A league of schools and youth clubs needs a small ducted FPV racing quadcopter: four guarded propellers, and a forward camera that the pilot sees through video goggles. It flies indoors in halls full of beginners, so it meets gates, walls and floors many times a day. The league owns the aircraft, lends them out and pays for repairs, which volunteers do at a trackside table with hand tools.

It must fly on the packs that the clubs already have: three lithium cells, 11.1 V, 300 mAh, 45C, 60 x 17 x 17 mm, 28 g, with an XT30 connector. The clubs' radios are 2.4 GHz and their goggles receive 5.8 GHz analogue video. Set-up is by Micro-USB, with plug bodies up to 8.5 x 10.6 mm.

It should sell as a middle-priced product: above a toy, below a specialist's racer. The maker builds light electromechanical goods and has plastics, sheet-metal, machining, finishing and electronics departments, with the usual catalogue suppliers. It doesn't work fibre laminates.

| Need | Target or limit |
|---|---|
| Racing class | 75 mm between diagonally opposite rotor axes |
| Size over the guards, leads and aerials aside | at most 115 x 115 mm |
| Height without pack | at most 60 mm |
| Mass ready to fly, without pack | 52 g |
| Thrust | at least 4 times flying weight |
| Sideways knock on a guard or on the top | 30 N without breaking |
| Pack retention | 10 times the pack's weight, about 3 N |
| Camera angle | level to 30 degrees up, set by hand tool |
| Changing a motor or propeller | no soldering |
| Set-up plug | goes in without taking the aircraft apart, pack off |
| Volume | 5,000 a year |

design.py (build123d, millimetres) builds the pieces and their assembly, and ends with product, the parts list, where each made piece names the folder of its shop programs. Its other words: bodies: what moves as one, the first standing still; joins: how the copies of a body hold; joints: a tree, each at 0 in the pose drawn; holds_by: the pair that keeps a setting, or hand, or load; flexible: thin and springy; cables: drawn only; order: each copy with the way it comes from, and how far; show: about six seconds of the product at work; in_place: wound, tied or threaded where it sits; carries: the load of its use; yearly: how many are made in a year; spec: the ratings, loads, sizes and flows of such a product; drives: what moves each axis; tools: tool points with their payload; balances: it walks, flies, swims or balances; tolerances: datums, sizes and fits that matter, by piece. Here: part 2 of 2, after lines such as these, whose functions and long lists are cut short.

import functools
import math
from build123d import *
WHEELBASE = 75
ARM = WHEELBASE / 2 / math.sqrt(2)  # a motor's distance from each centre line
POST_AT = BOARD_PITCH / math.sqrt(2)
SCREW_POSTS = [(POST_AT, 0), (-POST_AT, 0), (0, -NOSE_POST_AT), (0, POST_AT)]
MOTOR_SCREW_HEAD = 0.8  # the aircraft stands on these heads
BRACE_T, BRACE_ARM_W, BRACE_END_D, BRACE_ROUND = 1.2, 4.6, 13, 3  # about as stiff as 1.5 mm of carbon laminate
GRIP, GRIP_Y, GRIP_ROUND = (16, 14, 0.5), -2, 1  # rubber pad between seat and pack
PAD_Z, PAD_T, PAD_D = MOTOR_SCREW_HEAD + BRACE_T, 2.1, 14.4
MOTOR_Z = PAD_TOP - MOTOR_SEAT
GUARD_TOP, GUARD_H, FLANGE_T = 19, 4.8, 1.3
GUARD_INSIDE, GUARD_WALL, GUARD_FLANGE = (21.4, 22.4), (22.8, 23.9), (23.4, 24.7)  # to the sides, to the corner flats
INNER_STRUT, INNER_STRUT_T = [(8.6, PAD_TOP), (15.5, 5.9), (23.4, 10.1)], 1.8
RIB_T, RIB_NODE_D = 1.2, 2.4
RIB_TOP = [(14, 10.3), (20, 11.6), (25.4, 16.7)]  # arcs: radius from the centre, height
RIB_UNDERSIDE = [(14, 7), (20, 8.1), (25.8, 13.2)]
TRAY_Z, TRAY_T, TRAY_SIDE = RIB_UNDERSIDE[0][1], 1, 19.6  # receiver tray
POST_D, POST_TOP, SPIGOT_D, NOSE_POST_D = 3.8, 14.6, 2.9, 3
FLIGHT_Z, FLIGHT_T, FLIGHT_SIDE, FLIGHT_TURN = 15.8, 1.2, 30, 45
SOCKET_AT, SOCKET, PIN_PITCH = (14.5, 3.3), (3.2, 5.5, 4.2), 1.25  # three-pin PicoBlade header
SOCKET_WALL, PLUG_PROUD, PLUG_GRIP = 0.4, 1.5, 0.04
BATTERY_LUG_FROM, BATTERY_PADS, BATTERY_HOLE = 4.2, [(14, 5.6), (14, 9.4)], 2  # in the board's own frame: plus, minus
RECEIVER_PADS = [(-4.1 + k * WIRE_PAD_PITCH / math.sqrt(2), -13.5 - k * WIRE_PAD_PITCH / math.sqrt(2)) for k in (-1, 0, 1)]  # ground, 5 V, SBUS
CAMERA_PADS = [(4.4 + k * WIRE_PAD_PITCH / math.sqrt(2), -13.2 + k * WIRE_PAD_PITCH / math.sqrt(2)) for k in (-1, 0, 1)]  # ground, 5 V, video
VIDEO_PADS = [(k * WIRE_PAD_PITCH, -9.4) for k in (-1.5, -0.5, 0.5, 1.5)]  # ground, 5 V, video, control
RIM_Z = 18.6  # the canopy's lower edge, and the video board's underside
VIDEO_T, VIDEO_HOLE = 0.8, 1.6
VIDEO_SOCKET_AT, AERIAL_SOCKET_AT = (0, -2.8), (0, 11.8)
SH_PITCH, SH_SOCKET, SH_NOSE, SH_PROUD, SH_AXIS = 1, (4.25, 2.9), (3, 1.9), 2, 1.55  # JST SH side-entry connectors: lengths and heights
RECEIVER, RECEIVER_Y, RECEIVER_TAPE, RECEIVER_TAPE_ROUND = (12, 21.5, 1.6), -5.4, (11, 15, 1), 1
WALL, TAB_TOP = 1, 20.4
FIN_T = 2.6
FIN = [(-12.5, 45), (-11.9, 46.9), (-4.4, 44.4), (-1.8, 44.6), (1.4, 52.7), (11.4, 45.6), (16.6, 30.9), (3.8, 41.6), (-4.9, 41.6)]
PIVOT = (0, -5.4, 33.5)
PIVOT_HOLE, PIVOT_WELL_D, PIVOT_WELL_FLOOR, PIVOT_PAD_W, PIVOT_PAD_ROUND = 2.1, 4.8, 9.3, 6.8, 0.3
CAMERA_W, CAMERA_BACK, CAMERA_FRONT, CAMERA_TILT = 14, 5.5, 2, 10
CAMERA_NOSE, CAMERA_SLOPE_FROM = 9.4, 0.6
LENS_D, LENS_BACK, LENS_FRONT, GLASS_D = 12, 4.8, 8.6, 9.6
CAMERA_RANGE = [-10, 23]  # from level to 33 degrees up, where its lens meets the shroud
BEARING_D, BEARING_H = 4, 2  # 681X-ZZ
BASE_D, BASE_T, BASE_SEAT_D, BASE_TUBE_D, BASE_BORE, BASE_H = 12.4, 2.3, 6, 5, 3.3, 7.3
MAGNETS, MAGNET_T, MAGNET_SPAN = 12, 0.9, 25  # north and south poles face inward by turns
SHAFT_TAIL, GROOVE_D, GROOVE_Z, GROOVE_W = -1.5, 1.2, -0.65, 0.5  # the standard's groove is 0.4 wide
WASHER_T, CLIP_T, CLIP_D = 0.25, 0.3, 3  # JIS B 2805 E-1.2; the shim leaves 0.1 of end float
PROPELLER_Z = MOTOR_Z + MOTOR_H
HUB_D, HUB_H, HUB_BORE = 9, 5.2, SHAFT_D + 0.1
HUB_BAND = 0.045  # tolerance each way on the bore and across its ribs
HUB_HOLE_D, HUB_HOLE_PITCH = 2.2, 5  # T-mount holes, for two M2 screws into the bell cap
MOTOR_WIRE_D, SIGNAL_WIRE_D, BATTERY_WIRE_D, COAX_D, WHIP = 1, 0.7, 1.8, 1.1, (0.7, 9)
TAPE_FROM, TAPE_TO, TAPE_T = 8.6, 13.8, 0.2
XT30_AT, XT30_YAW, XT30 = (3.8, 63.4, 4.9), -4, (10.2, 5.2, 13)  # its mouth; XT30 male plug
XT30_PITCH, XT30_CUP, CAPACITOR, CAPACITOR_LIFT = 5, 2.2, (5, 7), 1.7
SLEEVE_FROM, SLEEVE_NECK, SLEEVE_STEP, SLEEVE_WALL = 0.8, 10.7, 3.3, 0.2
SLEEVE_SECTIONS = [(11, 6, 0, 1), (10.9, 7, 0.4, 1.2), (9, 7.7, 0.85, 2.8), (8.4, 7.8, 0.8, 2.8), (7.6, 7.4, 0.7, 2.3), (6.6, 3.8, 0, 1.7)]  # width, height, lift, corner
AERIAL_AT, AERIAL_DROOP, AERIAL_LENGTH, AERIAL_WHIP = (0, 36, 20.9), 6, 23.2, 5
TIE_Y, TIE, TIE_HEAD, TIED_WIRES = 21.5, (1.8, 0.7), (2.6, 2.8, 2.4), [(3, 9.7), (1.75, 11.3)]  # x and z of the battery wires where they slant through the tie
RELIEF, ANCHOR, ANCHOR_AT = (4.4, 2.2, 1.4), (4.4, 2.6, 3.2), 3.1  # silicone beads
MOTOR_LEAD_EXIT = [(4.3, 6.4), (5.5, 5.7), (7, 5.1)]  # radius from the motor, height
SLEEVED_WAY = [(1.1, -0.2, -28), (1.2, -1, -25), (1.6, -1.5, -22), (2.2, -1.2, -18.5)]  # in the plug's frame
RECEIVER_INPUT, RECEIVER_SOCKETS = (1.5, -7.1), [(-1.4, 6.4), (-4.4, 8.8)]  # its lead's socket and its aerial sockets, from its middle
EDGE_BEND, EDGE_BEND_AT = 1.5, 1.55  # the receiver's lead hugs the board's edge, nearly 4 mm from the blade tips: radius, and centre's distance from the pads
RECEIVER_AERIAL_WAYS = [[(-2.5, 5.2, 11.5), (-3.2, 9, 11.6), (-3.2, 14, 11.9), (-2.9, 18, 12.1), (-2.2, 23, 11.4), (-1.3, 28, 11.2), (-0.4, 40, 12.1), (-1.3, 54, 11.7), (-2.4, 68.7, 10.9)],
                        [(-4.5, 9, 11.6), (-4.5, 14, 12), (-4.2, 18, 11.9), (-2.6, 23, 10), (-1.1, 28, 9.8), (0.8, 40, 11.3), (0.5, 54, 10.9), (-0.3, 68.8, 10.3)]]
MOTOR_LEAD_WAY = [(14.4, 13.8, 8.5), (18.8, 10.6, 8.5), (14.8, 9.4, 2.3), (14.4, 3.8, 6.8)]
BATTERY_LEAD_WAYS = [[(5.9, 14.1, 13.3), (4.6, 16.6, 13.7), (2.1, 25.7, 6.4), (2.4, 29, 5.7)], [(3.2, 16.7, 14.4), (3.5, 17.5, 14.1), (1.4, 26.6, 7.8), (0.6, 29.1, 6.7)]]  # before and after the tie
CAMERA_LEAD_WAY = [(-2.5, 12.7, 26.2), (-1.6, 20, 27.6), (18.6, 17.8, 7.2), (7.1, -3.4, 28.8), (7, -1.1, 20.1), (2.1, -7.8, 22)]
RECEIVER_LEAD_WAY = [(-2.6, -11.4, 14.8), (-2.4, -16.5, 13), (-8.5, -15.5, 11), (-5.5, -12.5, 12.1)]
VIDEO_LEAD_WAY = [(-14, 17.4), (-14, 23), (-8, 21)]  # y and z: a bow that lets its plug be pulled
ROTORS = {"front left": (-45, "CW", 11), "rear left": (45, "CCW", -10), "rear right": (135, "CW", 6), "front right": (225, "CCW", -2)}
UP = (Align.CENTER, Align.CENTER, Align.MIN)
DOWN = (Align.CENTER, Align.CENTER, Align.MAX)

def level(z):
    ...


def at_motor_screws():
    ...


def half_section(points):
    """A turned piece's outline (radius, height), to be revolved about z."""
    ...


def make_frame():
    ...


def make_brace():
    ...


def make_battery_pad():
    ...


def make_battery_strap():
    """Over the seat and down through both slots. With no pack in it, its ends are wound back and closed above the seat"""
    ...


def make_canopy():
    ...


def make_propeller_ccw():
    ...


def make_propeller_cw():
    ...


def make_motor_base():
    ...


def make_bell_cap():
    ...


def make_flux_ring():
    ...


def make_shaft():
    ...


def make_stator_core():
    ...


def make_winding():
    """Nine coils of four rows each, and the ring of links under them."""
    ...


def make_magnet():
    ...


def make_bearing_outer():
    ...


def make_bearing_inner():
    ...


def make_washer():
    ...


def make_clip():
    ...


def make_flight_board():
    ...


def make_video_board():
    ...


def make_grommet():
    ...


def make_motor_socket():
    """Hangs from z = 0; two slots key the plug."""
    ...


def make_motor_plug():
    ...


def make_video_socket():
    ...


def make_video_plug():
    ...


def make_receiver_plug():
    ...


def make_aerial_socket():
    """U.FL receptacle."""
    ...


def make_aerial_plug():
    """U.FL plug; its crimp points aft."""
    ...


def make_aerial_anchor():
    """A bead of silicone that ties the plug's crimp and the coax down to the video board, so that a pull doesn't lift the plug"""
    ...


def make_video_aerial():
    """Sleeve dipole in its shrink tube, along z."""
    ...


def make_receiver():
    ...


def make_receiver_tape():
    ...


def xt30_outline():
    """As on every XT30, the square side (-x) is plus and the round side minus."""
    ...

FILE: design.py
def make_battery_plug():
    """XT30 male plug with its two solder cups: its mouth is at z = 0 and looks along +z."""
    with BuildPart() as plug:
        extrude(xt30_outline(), amount=-XT30[2])
        with BuildSketch():
            add(xt30_outline())
            offset(amount=-0.5)
            with GridLocations(XT30_PITCH, 0, 2, 1):
                Circle(1, mode=Mode.SUBTRACT)
        extrude(amount=-6, mode=Mode.SUBTRACT)
        with BuildSketch(level(-XT30[2])):
            with GridLocations(XT30_PITCH, 0, 2, 1):
                Circle(1.1)
        extrude(amount=-XT30_CUP)
    return plug.part


def make_plug_sleeve():
    """Shrink tube over the plug, almost to its mouth, its solder joints and the capacitor."""
    with BuildPart() as sleeve:
        for inset, mode in ((0, Mode.ADD), (SLEEVE_WALL, Mode.SUBTRACT)):
            for k, (wide, tall, lift, corner) in enumerate(SLEEVE_SECTIONS):
                with BuildSketch(level(-SLEEVE_NECK - k * SLEEVE_STEP)):
                    with Locations((0, lift)):
                        RectangleRounded(wide - 2 * inset, tall - 2 * inset, corner - inset)
            loft(mode=mode)
        with BuildSketch(level(-SLEEVE_NECK)):
            wide, tall, _, corner = SLEEVE_SECTIONS[0]
            RectangleRounded(wide, tall, corner)
            add(xt30_outline(), mode=Mode.SUBTRACT)
        extrude(amount=SLEEVE_NECK - SLEEVE_FROM)
    return sleeve.part


def make_capacitor():
    """Lies behind the plug, inside the sleeve, with its legs on the solder cups"""
    back = -XT30[2] - XT30_CUP
    with BuildPart() as can:
        with Locations((0, CAPACITOR_LIFT, back - 1)):
            Cylinder(CAPACITOR[0] / 2, CAPACITOR[1], align=DOWN)
        fillet(can.edges().filter_by(GeomType.CIRCLE), 0.5)
        with BuildSketch(level(back)):
            with Locations((-1.7, 0.7), (1.7, 0.7)):
                Circle(0.25)
        extrude(amount=-2)
    return can.part


def make_cable_tie():
    """Draws the battery wires to the rear rib, so that a pack thrown off in a crash doesn't pull at the board"""
    wide, thick = TIE
    low, high = height_on(RIB_UNDERSIDE, TIE_Y - wide / 2), height_on(RIB_TOP, TIE_Y + wide / 2)
    with BuildPart() as tie:
        for grow, mode in ((thick, Mode.ADD), (0, Mode.SUBTRACT)):
            with BuildSketch(Plane.XZ.offset(-TIE_Y)):
                with Locations((0, low + 0.1), (0, high - 0.1)):
                    Circle(RIB_T / 2 + 0.2 + grow)
                with Locations(*[(x, z + slant) for x, z in TIED_WIRES for slant in (-0.7, 0.7)]):
                    Circle(BATTERY_WIRE_D / 2 + grow)
                make_hull()
            extrude(amount=wide / 2, both=True, mode=mode)
        with Locations((0, TIE_Y + (TIE_HEAD[1] - wide) / 2, high + thick + 0.2)):
            Box(*TIE_HEAD, align=UP)
    return tie.part


def make_strain_relief():
    """A bead of silicone over a lead's solder joints: it takes the camera lead's bending, and keeps the receiver's lead from the blades"""
    with BuildPart() as bead:
        with BuildSketch():
            SlotOverall(*RELIEF[:2])
        extrude(amount=RELIEF[2])
        fillet(bead.edges().group_by(Axis.Z)[-1], 0.8)
    return bead.part


def height_on(points, r):
    """Height of the arc through these three points, at this radius."""
    arc = Edge.make_three_point_arc(*points)
    return min((arc @ (k / 200) for k in range(201)), key=lambda p: abs(p.X - r)).Y


def make_lead_tape():
    """Wound round brace, inner strut and the three motor wires; in a motor's frame."""
    with BuildPart() as tape:
        for grow, mode in ((TAPE_T, Mode.ADD), (0, Mode.SUBTRACT)):
            for r in (TAPE_FROM, TAPE_TO):
                arm, bundle, top = BRACE_ARM_W / 2 + grow, 1.5 * MOTOR_WIRE_D + 0.5 + grow, height_on(INNER_STRUT, r) + MOTOR_WIRE_D + 0.6 + grow
                with BuildSketch(Plane.YZ.offset(-r)) as section:
                    half = [(arm, MOTOR_SCREW_HEAD - grow), (arm, PAD_Z), (bundle, top)]
                    Polygon(*half, *[(-y, z) for y, z in half[::-1]], align=None)
                    fillet(section.vertices().group_by(Axis.Y)[-1], 0.6 + grow)
            loft(mode=mode)
    return tape.part


# ======== Camera and screws


def make_camera():
    """Looks along +z; the origin is on its pivot axis."""
    with BuildPart() as camera:
        with BuildSketch(level(-CAMERA_BACK)):
            RectangleRounded(CAMERA_W, CAMERA_W, 3.5)
        extrude(amount=CAMERA_BACK + CAMERA_FRONT)
        with BuildSketch(Plane.YZ):  # its front slopes back above and below the lens
            Polygon((CAMERA_NOSE / 2, CAMERA_FRONT), (CAMERA_W / 2, -CAMERA_SLOPE_FROM), (CAMERA_W / 2, CAMERA_FRONT), align=None)
            mirror(about=Plane.YZ)
        extrude(amount=CAMERA_W, both=True, mode=Mode.SUBTRACT)
        with Locations((0, -3.5, -CAMERA_BACK)):  # its three-pin plug
            Box(5.5, 3, 2.5, align=DOWN)
        revolve(half_section([(0, 0), (4.6, 0), (4.6, LENS_BACK - 0.8), (LENS_D / 2, LENS_BACK), (LENS_D / 2, LENS_FRONT - 0.5), (LENS_D / 2 - 0.5, LENS_FRONT),
                              (GLASS_D / 2, LENS_FRONT), (GLASS_D / 2, LENS_FRONT - 0.6), (0, LENS_FRONT - 0.6)]), axis=Axis.Z)
        with BuildSketch(Plane.YZ.offset(CAMERA_W / 2), Plane.ZY.offset(CAMERA_W / 2)):
            Circle(1)  # M2
        extrude(amount=-3.4, mode=Mode.SUBTRACT)
    return camera.part


def make_lens():
    """Front element, with its eye in a shallow step."""
    seat = LENS_FRONT - 0.6
    with BuildPart() as lens:
        with BuildSketch(Plane.XZ):
            with BuildLine():
                Polyline((0, seat + 0.8), (0, seat), (GLASS_D / 2, seat), (GLASS_D / 2, seat + 0.3))
                ThreePointArc((GLASS_D / 2, seat + 0.3), (3.3, seat + 0.7), (1.7, seat + 0.9))
                Line((1.7, seat + 0.9), (1.5, seat + 0.5))
                ThreePointArc((1.5, seat + 0.5), (0.8, seat + 0.7), (0, seat + 0.8))
            make_face()
        revolve(axis=Axis.Z)
    return lens.part


def cross_recess(top, span, depth):
    with BuildPart() as recess:
        with BuildSketch(level(top)):
            Rectangle(span, span / 4)
            Rectangle(span / 4, span)
        extrude(amount=-depth)
        with Locations((0, 0, top)):
            Cone(span / 5, span / 2 + 0.05, depth, align=DOWN, mode=Mode.INTERSECT)
    return recess.part


def make_motor_screw():
    with BuildPart() as screw:
        revolve(half_section([(0, -5), (0.8, -5), (1, -4.8), (1, 0), (1.9, 0), (1.9, 0.5), (1.5, MOTOR_SCREW_HEAD), (0, MOTOR_SCREW_HEAD)]), axis=Axis.Z)
        add(cross_recess(MOTOR_SCREW_HEAD, 2, 0.7), mode=Mode.SUBTRACT)
    return screw.part


def make_canopy_screw():
    with BuildPart() as screw:
        revolve(half_section([(0, -6), (0.3, -6), (0.7, -5.2), (0.7, 0), (1.95, 0), (1.95, 0.35), (1.4, 0.35), (1.4, 0.8), (1, 1.1), (0, 1.1)]), axis=Axis.Z)
        add(cross_recess(1.1, 1.8, 0.8), mode=Mode.SUBTRACT)
    return screw.part


def button_screw(length):
    with BuildPart() as screw:
        with BuildSketch(Plane.XZ):
            with BuildLine():
                Polyline((1, 1.3), (0, 1.3), (0, -length), (0.8, -length), (1, 0.2 - length), (1, 0), (1.75, 0), (1.75, 0.4))
                RadiusArc((1.75, 0.4), (1, 1.3), -1.6)
            make_face()
        revolve(axis=Axis.Z)
        with BuildSketch(level(1.3)):
            RegularPolygon(0.65, 6, major_radius=False)
        extrude(amount=-0.9, mode=Mode.SUBTRACT)
    return screw.part


def make_camera_screw():
    return button_screw(5)


def make_propeller_screw():
    return button_screw(7)


# ======== Places

MOTORS = [Rot(0, 0, bearing) * Pos(WHEELBASE / 2, 0, MOTOR_Z) for bearing, *_ in ROTORS.values()]
BELLS = [Pos(motor.position) * Rot(0, 0, rotor[2]) for motor, rotor in zip(MOTORS, ROTORS.values())]
PROPELLERS = [(rotor[1], Pos(motor.position.X, motor.position.Y, PROPELLER_Z) * Rot(0, 0, rotor[2])) for motor, rotor in zip(MOTORS, ROTORS.values())]
SIDES = [(math.copysign(1, motor.position.X), math.copysign(1, motor.position.Y)) for motor in MOTORS]
SOCKETS = [Pos(sx * SOCKET_AT[0], sy * SOCKET_AT[1], FLIGHT_Z) * Rot(0, 0, 90 - 90 * sx) for sx, sy in SIDES]
FLIGHT = Pos(0, 0, FLIGHT_Z) * Rot(0, 0, FLIGHT_TURN)
CAMERA = Location(PIVOT, (90 - CAMERA_TILT, 0, 0))
BATTERY_PLUG = Pos(XT30_AT) * Rot(0, 0, XT30_YAW) * Rot(90, 180, 0)
AERIAL = Location(AERIAL_AT, (-90 - AERIAL_DROOP, 0, 0))
AERIAL_SOCKET = Pos(*AERIAL_SOCKET_AT, RIM_Z + VIDEO_T)
VIDEO_PLUG = Pos(*VIDEO_SOCKET_AT, RIM_Z + VIDEO_T)
RECEIVER_Z = TRAY_Z + TRAY_T + RECEIVER_TAPE[2]
RECEIVER_PLUG = Pos(0, RECEIVER_Y, RECEIVER_Z + RECEIVER[2]) * Pos(RECEIVER_INPUT) * Rot(0, 0, -90)
RELIEFS = [Pos(*pads[1], FLIGHT_Z + FLIGHT_T) * Rot(0, 0, side * FLIGHT_TURN) for pads, side in ((CAMERA_PADS, 1), (RECEIVER_PADS, -1))]


# ======== Wiring


def cable(d, finish, points, bodies=()):
    """A cable through these points, smooth from end to end."""
    points = [Vector(p) for p in points]
    ways = [(points[min(k + 1, len(points) - 1)] - p).normalized() + (p - points[max(k - 1, 0)]).normalized() if 0 < k < len(points) - 1 else points[k + (k == 0)] - points[k - (k > 0)] for k, p in enumerate(points)]
    owners = [*bodies, *["frame"] * len(points)]
    return {"d": d, "finish": finish, "through": [[body, [round(v, 2) for v in p], [round(v, 2) for v in way.normalized()]] for body, p, way in zip(owners, points, ways)]}


def sweep_of(*controls, steps=12):
    """Even steps along the Bezier curve with these control points."""
    curve = Edge.make_bezier(*controls)
    return [curve @ (k / steps) for k in range(steps + 1)]


def lead(starts, way, ends, d, turns=0, steps=24):
    """Three wires that leave in a row, run twisted along a Bezier curve and arrive in a row."""
    curve = Edge.make_bezier(starts[1], *way, ends[1])
    first, last, frames = starts[2] - starts[1], ends[2] - ends[1], []
    across = first
    for t in (i / steps for i in range(steps + 1)):
        across = (across - curve % t * across.dot(curve % t)).normalized()
        frames.append((t, curve @ t, across, (curve % t).cross(across)))
    twist = math.atan2(last.dot(frames[-1][3]), last.dot(across)) + math.tau * turns
    wires = [[start] for start in starts]
    for t, centre, across, over in frames[1:-1]:
        tight, turn = math.sin(math.pi / 2 * min(1, 3 * t, 3 * (1 - t))) ** 2, twist * (t - math.sin(math.tau * t) / math.tau)
        for k, wire in zip((-1, 0, 1), wires):
            side = k * ((first if t < 0.5 else last).length * (1 - tight) + 0.54 * d * tight)
            lift = (-0.31 if k else 0.62) * d * tight
            wire.append(centre + across * (side * math.cos(turn) - lift * math.sin(turn)) + over * (side * math.sin(turn) + lift * math.cos(turn)))
    return [[*wire, end] for wire, end in zip(wires, ends)]


def row(middle, step):
    return [Vector(middle) + Vector(step) * k for k in (-1, 0, 1)]


def motor_wires(sx, sy):
    """Three phases: out of the base's slot, side by side under the tape, then twisted, under the rib and up into the plug."""
    heights = [*MOTOR_LEAD_EXIT, *((r, height_on(INNER_STRUT, r) + MOTOR_WIRE_D / 2 + 0.15) for r in (TAPE_FROM, (TAPE_FROM + TAPE_TO) / 2, TAPE_TO))]
    taped = [row((ARM - r / math.sqrt(2), ARM - r / math.sqrt(2), z), Vector(1, -1).normalized() * (MOTOR_WIRE_D + 0.03)) for r, z in heights]
    pins = row((*SOCKET_AT, FLIGHT_Z - SOCKET[2] - PLUG_PROUD), (0, -PIN_PITCH))
    free = lead(taped[-1], MOTOR_LEAD_WAY, pins, MOTOR_WIRE_D, turns=2, steps=36)
    return [cable(MOTOR_WIRE_D, "black rubber", [(sx * p.X, sy * p.Y, p.Z) for p in (*flat, *wire)]) for flat, wire in zip(zip(*taped[:-1]), free)]


def battery_wires():
    """From the pads over the cross rib, through the tie and into the plug's sleeve; red goes to its square side."""
    wires = []
    for pad, side, colour, way, (tie_x, tie_z) in zip(BATTERY_PADS, (-1, 1), ("red rubber", "black rubber"), BATTERY_LEAD_WAYS, TIED_WIRES):
        tied = (tie_x, TIE_Y, tie_z)
        mouth = [(BATTERY_PLUG * Pos(side * x, y, z)).position for x, y, z in (*SLEEVED_WAY, (XT30_PITCH / 2, 0, -XT30[2] - XT30_CUP))]
        wires.append(cable(BATTERY_WIRE_D, colour, [*sweep_of((FLIGHT * Pos(pad)).position, *way[:2], tied, steps=8), *sweep_of(tied, *way[2:], mouth[0], steps=8)[1:], *mouth[1:]]))
    return wires


def signal_wires():
    top, colours = FLIGHT_Z + FLIGHT_T, ["black rubber", "red rubber", "yellow rubber", "green rubber"]
    # From the camera's plug, in a loop that lets the canopy be lifted and the plug be pulled
    plug = CAMERA * Pos(0, -3.5, -CAMERA_BACK - 2.5)
    camera = lead(row(plug.position, (PIN_PITCH, 0)), CAMERA_LEAD_WAY, [Vector(*pad, top + SIGNAL_WIRE_D / 2) for pad in CAMERA_PADS], SIGNAL_WIRE_D)
    wires = [cable(SIGNAL_WIRE_D, colour, wire, ["camera"] * 3) for colour, wire in zip(colours, camera)]
    # A bow up to the video board's plug
    for k, (colour, pad) in enumerate(zip(colours, VIDEO_PADS)):
        pin = (VIDEO_PLUG * Pos((k - 1.5) * SH_PITCH, -SH_PROUD, SH_AXIS)).position
        wires.append(cable(SIGNAL_WIRE_D, colour, sweep_of((*pad, top + SIGNAL_WIRE_D / 2), *((pin.X, *point) for point in VIDEO_LEAD_WAY), pin)))
    # Close round the board's front right edge, then twisted, in a loop under the board, to the receiver's plug
    outward = Vector(-1, -1).normalized()
    bend = [outward * (EDGE_BEND_AT + EDGE_BEND * math.sin(a)) + (0, 0, FLIGHT_Z + FLIGHT_T / 2 + EDGE_BEND * math.cos(a)) for a in map(math.radians, range(0, 181, 30))]
    flat = [[Vector(*pad, top + SIGNAL_WIRE_D / 2), *(point + pad for point in bend)] for pad in RECEIVER_PADS]
    twisted = lead([wire[-1] for wire in flat], RECEIVER_LEAD_WAY, row((RECEIVER_PLUG * Pos(0, -SH_PROUD, SH_AXIS)).position, (0, -SH_PITCH)), SIGNAL_WIRE_D, turns=1)
    return wires + [cable(SIGNAL_WIRE_D, colour, [*start, *wire[1:]]) for colour, start, wire in zip(colours, flat, twisted)]


def aerial_cables():
    plug = (AERIAL_SOCKET * Pos(0, 3, 1.8)).position
    video = cable(COAX_D, "black rubber", [plug, plug + Vector(0, 4, 0), plug + Vector(0, 13, 0.2), (AERIAL * Pos(0, 0, -3)).position, AERIAL.position])
    starts = [(x, RECEIVER_Y + y + 1.2, RECEIVER_Z + 2.4) for x, y in RECEIVER_SOCKETS]
    coaxes = [cable(COAX_D, "black rubber", [start, *way]) for start, way in zip(starts, RECEIVER_AERIAL_WAYS)]
    whips = [cable(WHIP[0], "white plastic", [way[-1], Vector(way[-1]) + (Vector(way[-1]) - Vector(way[-2])).normalized() * WHIP[1]]) for way in RECEIVER_AERIAL_WAYS]
    video_whip = cable(WHIP[0], "white plastic", [(AERIAL * Pos(0, 0, AERIAL_LENGTH + z)).position for z in (0, AERIAL_WHIP)])
    return [video, video_whip, *coaxes, *whips]

if __name__ == "__main__":
    base, core, winding, cap, ring, magnet, shaft = make_motor_base(), make_stator_core(), make_winding(), make_bell_cap(), make_flux_ring(), make_magnet(), make_shaft()
    outer, inner, washer, clip = make_bearing_outer(), make_bearing_inner(), make_washer(), make_clip()
    cw, ccw, grommet, socket, plug, tape = make_propeller_cw(), make_propeller_ccw(), make_grommet(), make_motor_socket(), make_motor_plug(), make_lead_tape()
    motor_screw, canopy_screw, camera_screw, relief = make_motor_screw(), make_canopy_screw(), make_camera_screw(), make_strain_relief()
    propeller_screw = make_propeller_screw()
    assembly = Compound(children=[
        Location((0, 0, 0)) * make_frame(),  # Frame-1
        Location((0, 0, MOTOR_SCREW_HEAD)) * make_brace(),  # Brace-1
        Location((0, GRIP_Y, MOTOR_SCREW_HEAD - GRIP[2])) * make_battery_pad(),  # Battery pad-1
        Location((0, 0, 0)) * make_battery_strap(),  # Battery strap-1
        *[motor * base for motor in MOTORS],  # Motor base
        *[motor * core for motor in MOTORS],  # Stator core
        *[motor * winding for motor in MOTORS],  # Stator winding
        *[motor * Pos(0, 0, z) * outer for motor in MOTORS for z in (0, BASE_H - BEARING_H)],  # Bearing outer ring
        *[motor * Pos(0, 0, z) * inner for motor in MOTORS for z in (0, BASE_H - BEARING_H)],  # Bearing inner ring
        *[bell * cap for bell in BELLS],  # Bell cap
        *[bell * ring for bell in BELLS],  # Flux ring
        *[bell * Rot(0, 0, 360 / MAGNETS * k) * magnet for bell in BELLS for k in range(MAGNETS)],  # Magnet
        *[bell * shaft for bell in BELLS],  # Shaft
        *[motor * Pos(0, 0, GROOVE_Z + CLIP_T) * washer for motor in MOTORS],  # Shaft washer
        *[motor * Pos(0, 0, GROOVE_Z) * clip for motor in MOTORS],  # Shaft clip
        *[motor * hole * Location((0, 0, MOTOR_SCREW_HEAD - MOTOR_Z), (180, 0, 0)) * motor_screw for motor in MOTORS for hole in at_motor_screws().local_locations],  # Motor screw
        *[motor * Pos(0, 0, -MOTOR_Z) * tape for motor in MOTORS],  # Lead tape
        *[place * cw for hand, place in PROPELLERS if hand == "CW"],  # Propeller CW
        *[place * ccw for hand, place in PROPELLERS if hand == "CCW"],  # Propeller CCW
        *[place * Pos(side * HUB_HOLE_PITCH / 2, 0, HUB_H) * propeller_screw for _, place in PROPELLERS for side in (1, -1)],  # Propeller screw
        Location((0, (RECEIVER_TAPE[1] - TRAY_SIDE) / 2 + 0.2, TRAY_Z + TRAY_T)) * make_receiver_tape(),  # Receiver tape-1
        Location((0, RECEIVER_Y, RECEIVER_Z)) * make_receiver(),  # Receiver-1
        RECEIVER_PLUG * make_receiver_plug(),  # Receiver plug-1
        FLIGHT * make_flight_board(),  # Flight board-1
        *[Pos(0, 0, POST_TOP) * post * grommet for post in PolarLocations(POST_AT, 4).local_locations],  # Grommet
        *[place * socket for place in SOCKETS],  # Motor socket
        *[place * plug for place in SOCKETS],  # Motor plug
        Location((0, 0, RIM_Z)) * make_video_board(),  # Video board-1
        VIDEO_PLUG * make_video_socket(),  # Video socket-1
        VIDEO_PLUG * make_video_plug(),  # Video plug-1
        AERIAL_SOCKET * make_aerial_socket(),  # Aerial socket-1
        AERIAL_SOCKET * make_aerial_plug(),  # Aerial plug-1
        AERIAL_SOCKET * make_aerial_anchor(),  # Aerial anchor-1
        AERIAL * make_video_aerial(),  # Video aerial-1
        BATTERY_PLUG * make_battery_plug(),  # Battery plug-1
        BATTERY_PLUG * make_capacitor(),  # Capacitor-1
        BATTERY_PLUG * make_plug_sleeve(),  # Plug sleeve-1
        Location((0, 0, 0)) * make_cable_tie(),  # Cable tie-1
        *[place * relief for place in RELIEFS],  # Strain relief
        Location((0, 0, 0)) * make_canopy(),  # Canopy-1
        CAMERA * make_camera(),  # Camera-1
        CAMERA * make_lens(),  # Lens-1
        *[Location((side * PIVOT_WELL_FLOOR, *PIVOT[1:]), (0, side * 90, 0)) * camera_screw for side in (1, -1)],  # Camera screw
        *[Location((*post, z)) * canopy_screw for post, z in zip(SCREW_POSTS, [TAB_TOP] * 3 + [RIM_Z + VIDEO_T])],  # Post screw
    ])


# ======== Product


def copies(name, first, count=1):
    return [f"{name}-{first * count + k + 1}" for k in range(count)]


def propeller_of(i):
    hand = PROPELLERS[i][0]
    return f"Propeller {hand}-{sum(other == hand for other, _ in PROPELLERS[:i + 1])}"


def motor_joins(i):
    base, core, cap, ring, shaft = (f"{name}-{i + 1}" for name in ("Motor base", "Stator core", "Bell cap", "Flux ring", "Shaft"))
    return [[core, base, "glue"], [ring, cap, "press"], [shaft, cap, "press"], [propeller_of(i), shaft, "press"], [f"Shaft clip-{i + 1}", shaft, "snap"],
            *([outer, base, "glue"] for outer in copies("Bearing outer ring", i, 2)),
            *([inner, shaft, "press"] for inner in copies("Bearing inner ring", i, 2)),  # a push fit on the ground journal, between collar and clip
            *([magnet, ring, "glue"] for magnet in copies("Magnet", i, MAGNETS)),
            [f"Lead tape-{i + 1}", "Brace-1", "glue"], [f"Motor socket-{i + 1}", "Flight board-1", "solder"],
            [f"Motor plug-{i + 1}", f"Motor socket-{i + 1}", "press"]]  # held by the housing's friction lock


def motor_steps(i):
    """The bell and the motor are built aside, then the motor is screwed to its pad."""
    n, up, down = i + 1, [0, 0, 1], [0, 0, -1]
    bearings = list(zip(copies("Bearing outer ring", i, 2), copies("Bearing inner ring", i, 2)))
    bell = [{"put": [f"Bell cap-{n}"]}, {"put": [f"Shaft-{n}"], "from": down, "travel": 10}, {"put": [f"Flux ring-{n}"], "from": down, "travel": 10},
            {"put": copies("Magnet", i, MAGNETS), "from": down, "travel": 10}]  # into the comb, north and south by turns; the glued bell is balanced to 1 mg mm with putty, which isn't drawn
    motor = [{"put": [f"Motor base-{n}"]}, {"put": list(bearings[0]), "from": down, "travel": 5}, {"put": list(bearings[1]), "from": up, "travel": 5},
             {"put": [f"Stator core-{n}", f"Stator winding-{n}"], "from": up, "travel": 8}, {"group": f"bell {n}", "steps": bell}, {"put": [f"@bell {n}"], "from": up, "travel": 12},
             {"put": [f"Shaft washer-{n}"], "from": down, "travel": 3}, {"put": [f"Shaft clip-{n}"], "from": [-SIDES[i][0], -SIDES[i][1], 0], "travel": 10}]
    return [{"group": f"motor {n}", "steps": motor}, {"put": [f"@motor {n}"], "from": up, "travel": 22}, {"put": copies("Motor screw", i, 4), "from": down, "travel": 8}]


def thread(male, d, pitch, start, end):
    return {"male": male, "d": d, "pitch": pitch, "from": list(start), "to": list(end)}


RED = "#d81e2c"
STATOR, BEARING, CAMERA_UNIT = "wound stator 1103, 9 teeth, 8000 rpm/V, 11.1 V 80 W", "ball bearing 681X-ZZ, 1.5 x 4 x 2", "nano FPV camera, 1200 TVL, 2.1 mm lens, brass M2 inserts, 5 V 0.5 W"
PIGTAIL, SILICONE = "XT30 battery lead with 100 uF 25 V polymer capacitor", "neutral-cure silicone adhesive"

product = {
    "name": "75 mm guarded FPV racing quadcopter",
    "yearly": 5000,
    "balances": True,
    "pieces": {
        "Frame": {"folder": "frame", "material": "PA6", "finish": f"{RED} plastic"},
        "Canopy": {"folder": "canopy", "material": "PC-ABS", "finish": f"{RED} paint"},
        "Brace": {"folder": "brace", "material": "aluminium 7075-T6", "finish": "#161618 anodised aluminium"},
        "Battery pad": {"folder": "battery_pad", "material": "rubber", "finish": "black rubber"},
        "Propeller CW": {"folder": "propeller_cw", "material": "PC", "finish": "#ff2020 clear plastic"},
        "Propeller CCW": {"folder": "propeller_ccw", "material": "PC", "finish": "#ff2020 clear plastic"},
        "Motor base": {"folder": "motor_base", "material": "aluminium 7075-T6", "finish": "#161618 anodised aluminium"},
        "Bell cap": {"folder": "bell_cap", "material": "aluminium 7075-T6", "finish": "#161618 anodised aluminium"},
        "Flux ring": {"folder": "flux_ring", "material": "free-cutting steel 11SMnPb30", "finish": "blackened steel"},
        "Shaft": {"folder": "shaft", "material": "stainless steel 420", "finish": "stainless steel"},
        "Grommet": {"folder": "grommet", "material": "silicone", "finish": "black rubber"},
        "Receiver tape": {"folder": "receiver_tape", "material": "foam", "finish": "black rubber"},
        "Flight board": {"folder": "flight_board", "material": "FR4", "finish": "black plastic"},
        "Video board": {"folder": "video_board", "material": "FR4", "finish": "black plastic"},
        "Stator core": {"bought": STATOR, "material": "electrical steel M270-35A", "finish": "dark grey paint", "grams": 0.9},
        "Stator winding": {"bought": STATOR, "material": "copper", "finish": "copper", "grams": 0.5},
        "Magnet": {"bought": "arc magnet N52H, 3 x 2.7 x 0.9", "finish": "nickel", "grams": 0.05},
        "Bearing outer ring": {"bought": BEARING, "material": "bearing steel 100Cr6", "finish": "steel", "grams": 0.09},
        "Bearing inner ring": {"bought": BEARING, "material": "bearing steel 100Cr6", "finish": "steel", "grams": 0.04},
        "Shaft washer": {"bought": "shim washer 1.5 x 2.6 x 0.25", "material": "brass C260", "finish": "brass", "grams": 0.007},
        "Shaft clip": {"bought": "E-clip JIS B 2805 E-1.2", "material": "spring steel", "finish": "blackened steel", "grams": 0.01, "flexible": True},
        "Motor screw": {"bought": "wafer-head cross screw M2x5 with thread lock patch", "finish": "nickel", "grams": 0.17, "threads": [thread(True, 2, 0.4, (0, 0, 0), (0, 0, -5))]},
        "Post screw": {"bought": "washer-head thread-forming screw 1.4x6", "finish": "nickel", "grams": 0.12, "threads": [thread(True, 1.4, -0.45, (0, 0, 0), (0, 0, -6))]},
        "Camera screw": {"bought": "button-head socket screw M2x5 with nylon patch", "finish": "blackened steel", "grams": 0.18, "threads": [thread(True, 2, 0.4, (0, 0, 0), (0, 0, -5))]},  # fitted dry: the fused nylon holds it by friction, however often the camera is set
        "Propeller screw": {"bought": "button-head socket screw M2x7 with nylon patch", "finish": "blackened steel", "grams": 0.2, "threads": [thread(True, 2, 0.4, (0, 0, 0), (0, 0, -7))]},
        "Camera": {"bought": CAMERA_UNIT, "finish": "black plastic", "grams": 3.2, "threads": [thread(False, 2, 0.4, (side * CAMERA_W / 2, 0, 0), (side * (CAMERA_W / 2 - 3.4), 0, 0)) for side in (1, -1)]},
        "Lens": {"bought": CAMERA_UNIT, "material": "glass", "finish": "#20242a plastic", "grams": 0.3},
        "Lead tape": {"bought": "black cloth tape, 0.2 mm", "material": "fabric", "finish": "black rubber", "grams": 0.03},
        "Motor socket": {"bought": "PicoBlade header, 3 pins at 1.25 mm", "material": "PA6", "finish": "#d8b078 plastic", "grams": 0.08},
        "Motor plug": {"bought": "PicoBlade plug, 3 pins at 1.25 mm, with the motor's leads", "material": "PA6", "finish": "white plastic", "grams": 0.3},
        "Receiver": {"bought": "2.4 GHz SBUS receiver with two aerials and a JST SH socket, 5 V 0.15 W", "finish": "#14301f plastic", "grams": 1.6},
        "Receiver plug": {"bought": "JST SH plug, 3 pins at 1 mm, with leads", "material": "PA6", "finish": "white plastic", "grams": 0.07},
        "Video socket": {"bought": "JST SH side-entry header, 4 pins at 1 mm", "material": "PA6", "finish": "#e8dcc0 plastic", "grams": 0.08},
        "Video plug": {"bought": "JST SH plug, 4 pins at 1 mm, with leads", "material": "PA6", "finish": "white plastic", "grams": 0.08},
        "Aerial socket": {"bought": "U.FL receptacle", "material": "brass C260", "finish": "gold", "grams": 0.02},
        "Aerial plug": {"bought": "U.FL plug on 1.13 mm coax", "material": "brass C260", "finish": "gold", "grams": 0.1},
        "Video aerial": {"bought": "5.8 GHz sleeve dipole", "finish": "#3a3a3e rubber", "grams": 0.8},
        "Battery plug": {"bought": PIGTAIL, "material": "PA6", "finish": "#f2c81e plastic", "grams": 2.6},
        "Capacitor": {"bought": PIGTAIL, "finish": "aluminium", "grams": 0.6},
        "Plug sleeve": {"bought": PIGTAIL, "finish": "#3a3a3e rubber", "grams": 0.6},
        "Cable tie": {"bought": "cable tie 1.8 x 71, cut off", "material": "PA6", "finish": "black plastic", "grams": 0.06, "flexible": True},
        "Battery strap": {"bought": "back-to-back hook-and-loop strap 8 x 90", "material": "fabric", "finish": "black rubber", "grams": 0.25, "flexible": True},
        "Strain relief": {"bought": SILICONE, "material": "silicone", "finish": "black rubber", "grams": 0.02},
        "Aerial anchor": {"bought": SILICONE, "material": "silicone", "finish": "black rubber", "grams": 0.03},
    },
    "bodies": {
        "frame": [],
        **{f"{name} rotor": [f"Bell cap-{i + 1}", f"Flux ring-{i + 1}", f"Shaft-{i + 1}", f"Shaft washer-{i + 1}", f"Shaft clip-{i + 1}", propeller_of(i),
                             *copies("Propeller screw", i, 2), *copies("Magnet", i, MAGNETS), *copies("Bearing inner ring", i, 2)] for i, name in enumerate(ROTORS)},
        "camera": ["Camera-1", "Lens-1", "Camera screw-1", "Camera screw-2"],
    },
    "joins": [*(join for i in range(4) for join in motor_joins(i)),
              ["Receiver tape-1", "Frame-1", "glue"], ["Receiver-1", "Receiver tape-1", "glue"],
              ["Aerial socket-1", "Video board-1", "solder"], ["Capacitor-1", "Battery plug-1", "solder"],
              ["Aerial plug-1", "Aerial socket-1", "press"],  # a U.FL plug snaps over a small bead
              ["Lens-1", "Camera-1", "glue"],  # screwed in to focus, then glued
              ["Video socket-1", "Video board-1", "solder"],
              ["Video plug-1", "Video socket-1", "press"], ["Receiver plug-1", "Receiver-1", "press"],  # held by the housings' friction locks
              ["Aerial anchor-1", "Video board-1", "glue"], ["Aerial anchor-1", "Aerial plug-1", "glue"],
              ["Battery pad-1", "Brace-1", "glue"], ["Battery strap-1", "Brace-1", "tie"],
              ["Cable tie-1", "Frame-1", "tie"], *([bead, "Flight board-1", "glue"] for bead in copies("Strain relief", 0, 2))],
    "joints": [*({"name": name, "type": "hinge", "on": "frame", "moves": f"{name} rotor", "at": list(motor.position + Vector(0, 0, BASE_H / 2)), "axis": [0, 0, 1]} for name, motor in zip(ROTORS, MOTORS)),
               {"name": "camera tilt", "type": "hinge", "on": "frame", "moves": "camera", "at": list(PIVOT), "axis": [-1, 0, 0], "range": CAMERA_RANGE, "holds_by": ["Camera screw-1", "Canopy-1"]}],
    # 1.19 mN m an ampere: 3.4 A lasting, which is what the pack gives each motor, and 7.2 A at peak; 88,800 rpm unloaded
    "drives": [{"joint": name, "by": [f"Stator core-{i + 1}", f"Flux ring-{i + 1}"], "rated": 0.004, "peak": 0.0086, "speed": 532800, "brake": False} for i, name in enumerate(ROTORS)],
    "tools": [{"on": "Brace-1", "at": [0, 0, MOTOR_SCREW_HEAD], "payload_kg": 0.028}],  # its three-cell pack, which the strap draws against the pad
    # Battery rail: 11.1 V, 13.5 A lasting and 29 A in bursts, from the XT30 plug by the red and black lead to the flight board's two shunts and four bridges.
    # Each motor: a three-phase bridge of 12 A transistors with its own controller and gate driver, by socket, plug and three twisted wires; back EMF stands for an encoder.
    # The gate drivers run on the battery rail, interlock each leg, and leave their bridges off while a controller is in reset.
    # The plugs and 1 mm silicone wires bear the peak in bursts only: 7.2 A warms a wire by 7 K a second, hovering takes 1.3 A.
    # The pack has no fuse or protection board, as is usual: the flight board watches its voltage and current, warns, and brings a draw that outlasts a burst back to 13.5 A.
    # 5 V rail: 1 A from the flight board's converter, to camera (three wires), video board (four wires) and receiver (three wires), each by a keyed plug.
    # 3.3 V rail: 0.5 A from its regulator, to the processor, the motion sensor and the motor controllers, all on the board.
    # Stop: the radio's arming switch, or a lost link, shuts all bridges by way of the receiver's SBUS wire and the board's inverter; pulling the plug cuts everything.
    "cables": [*(wire for sx, sy in SIDES for wire in motor_wires(sx, sy)), *battery_wires(), *signal_wires(), *aerial_cables()],
    "order": [
        {"put": ["Frame-1"]},
        {"put": ["Brace-1"], "from": [0, 0, -1], "travel": 10},
        *(step for i in range(4) for step in motor_steps(i)),
        {"put": copies("Lead tape", 0, 4), "in_place": "wound"},
        {"put": ["Receiver tape-1"], "from": [0, 0, 1], "travel": 15},
        {"put": ["Receiver-1"], "from": [0, 0, 1], "travel": 15},
        {"group": "flight board", "steps": [{"put": ["Flight board-1"]}, {"put": copies("Motor socket", 0, 4), "from": [0, 0, -1], "travel": 8},
                                            {"put": copies("Strain relief", 0, 2), "in_place": "poured"},  # its three signal leads are soldered on before, on the bench
                                            *({"put": [f"Grommet-{k + 1}"], "from": way, "travel": 6} for k, way in enumerate([[1, 0, 0], [0, 1, 0], [-1, 0, 0], [0, -1, 0]]))]},
        {"put": ["@flight board"], "from": [0, 0, 1], "travel": 15},
        {"put": copies("Motor plug", 0, 4), "from": [0, 0, -1], "travel": 18},
        {"put": ["Receiver plug-1"], "path": [[-4, 0, 0], [0, 0, 0.6], [-12, -5, 0], [0, 0, 15]]},
        {"put": ["Battery plug-1", "Capacitor-1", "Plug sleeve-1"], "from": [0, 1, 0], "travel": 30},  # its wires go in between the rear ribs, and are soldered from above
        {"put": ["Cable tie-1"], "in_place": "tied"},
        {"group": "video board", "steps": [{"put": ["Video board-1"]}, {"put": ["Video socket-1", "Aerial socket-1"], "from": [0, 0, 1], "travel": 5}]},
        {"put": ["@video board"], "from": [0, 0, 1], "travel": 10},
        {"put": ["Post screw-4"], "from": [0, 0, 1], "travel": 10},
        {"put": ["Video plug-1"], "path": [[0, -4, 0], [0, 0, 10]]},
        {"put": ["Aerial plug-1"], "from": [0, 0, 1], "travel": 5},
        {"put": ["Video aerial-1"], "from": [0, 0, 1], "travel": 10},
        {"put": ["Aerial anchor-1"], "in_place": "poured"},
        {"group": "canopy", "steps": [{"put": ["Canopy-1"]}, {"put": ["Camera-1", "Lens-1"], "path": [[0, 2.5, -1.2], [0, 0, -25]]},
                                      {"put": ["Camera screw-1"], "from": [1, 0, 0], "travel": 15}, {"put": ["Camera screw-2"], "from": [-1, 0, 0], "travel": 15}]},
        {"put": ["@canopy"], "from": [0, 0, 1], "travel": 15},
        {"put": copies("Post screw", 0, 3), "from": [0, 0, 1], "travel": 35},
        {"put": [propeller_of(i) for i in range(4)], "from": [0, 0, 1], "travel": 10},  # with a pin under each shaft, to spare the bearings
        {"put": copies("Propeller screw", 0, 8), "from": [0, 0, 1], "travel": 12},
        {"put": ["Battery pad-1"], "from": [0, 0, -1], "travel": 5},
        {"put": ["Battery strap-1"], "in_place": "threaded"},
    ],
    "show": [{"move": {"camera tilt": 15}, "seconds": 0.8}, {"move": {"camera tilt": 0}, "seconds": 0.7}, {"light": True, "seconds": 0.3},
             *({"move": {name: turn * (1 if rotor[1] == "CCW" else -1) for name, rotor in ROTORS.items()}, "seconds": seconds, "steady": True} for turn, seconds in ((360, 1.2), (2880, 3)))],  # it hovers at about 26,000 rpm
    "tolerances": {f"Propeller {hand}": {"features": [{"at": [0, 0, HUB_H / 2], "size": [-HUB_BAND, HUB_BAND]}]} for hand in ("CW", "CCW")},
    "carries": [{"on": ["Brace-1"], "newtons": 3}],  # the pack at ten times its weight
    "spec": {"grams": 52, "volts": 11.1, "size": [2 * (ARM + GUARD_FLANGE[1]), None, None],
             "loads": [*({"on": f"Motor base-{i + 1}", "newtons": 1.5, "way": [0, 0, 1]} for i in range(4)),  # full thrust
                       {"on": "Frame-1", "newtons": 30, "way": [-1, 0, 0], "at": [ARM + GUARD_FLANGE[1], -ARM, GUARD_TOP - FLANGE_T / 2]},  # knocks on a guard and on the fin
                       {"on": "Canopy-1", "newtons": 30, "way": [-1, 0, 0], "at": [FIN_T / 2, FIN[4][0] + 2, FIN[4][1] - 4]}]},
}
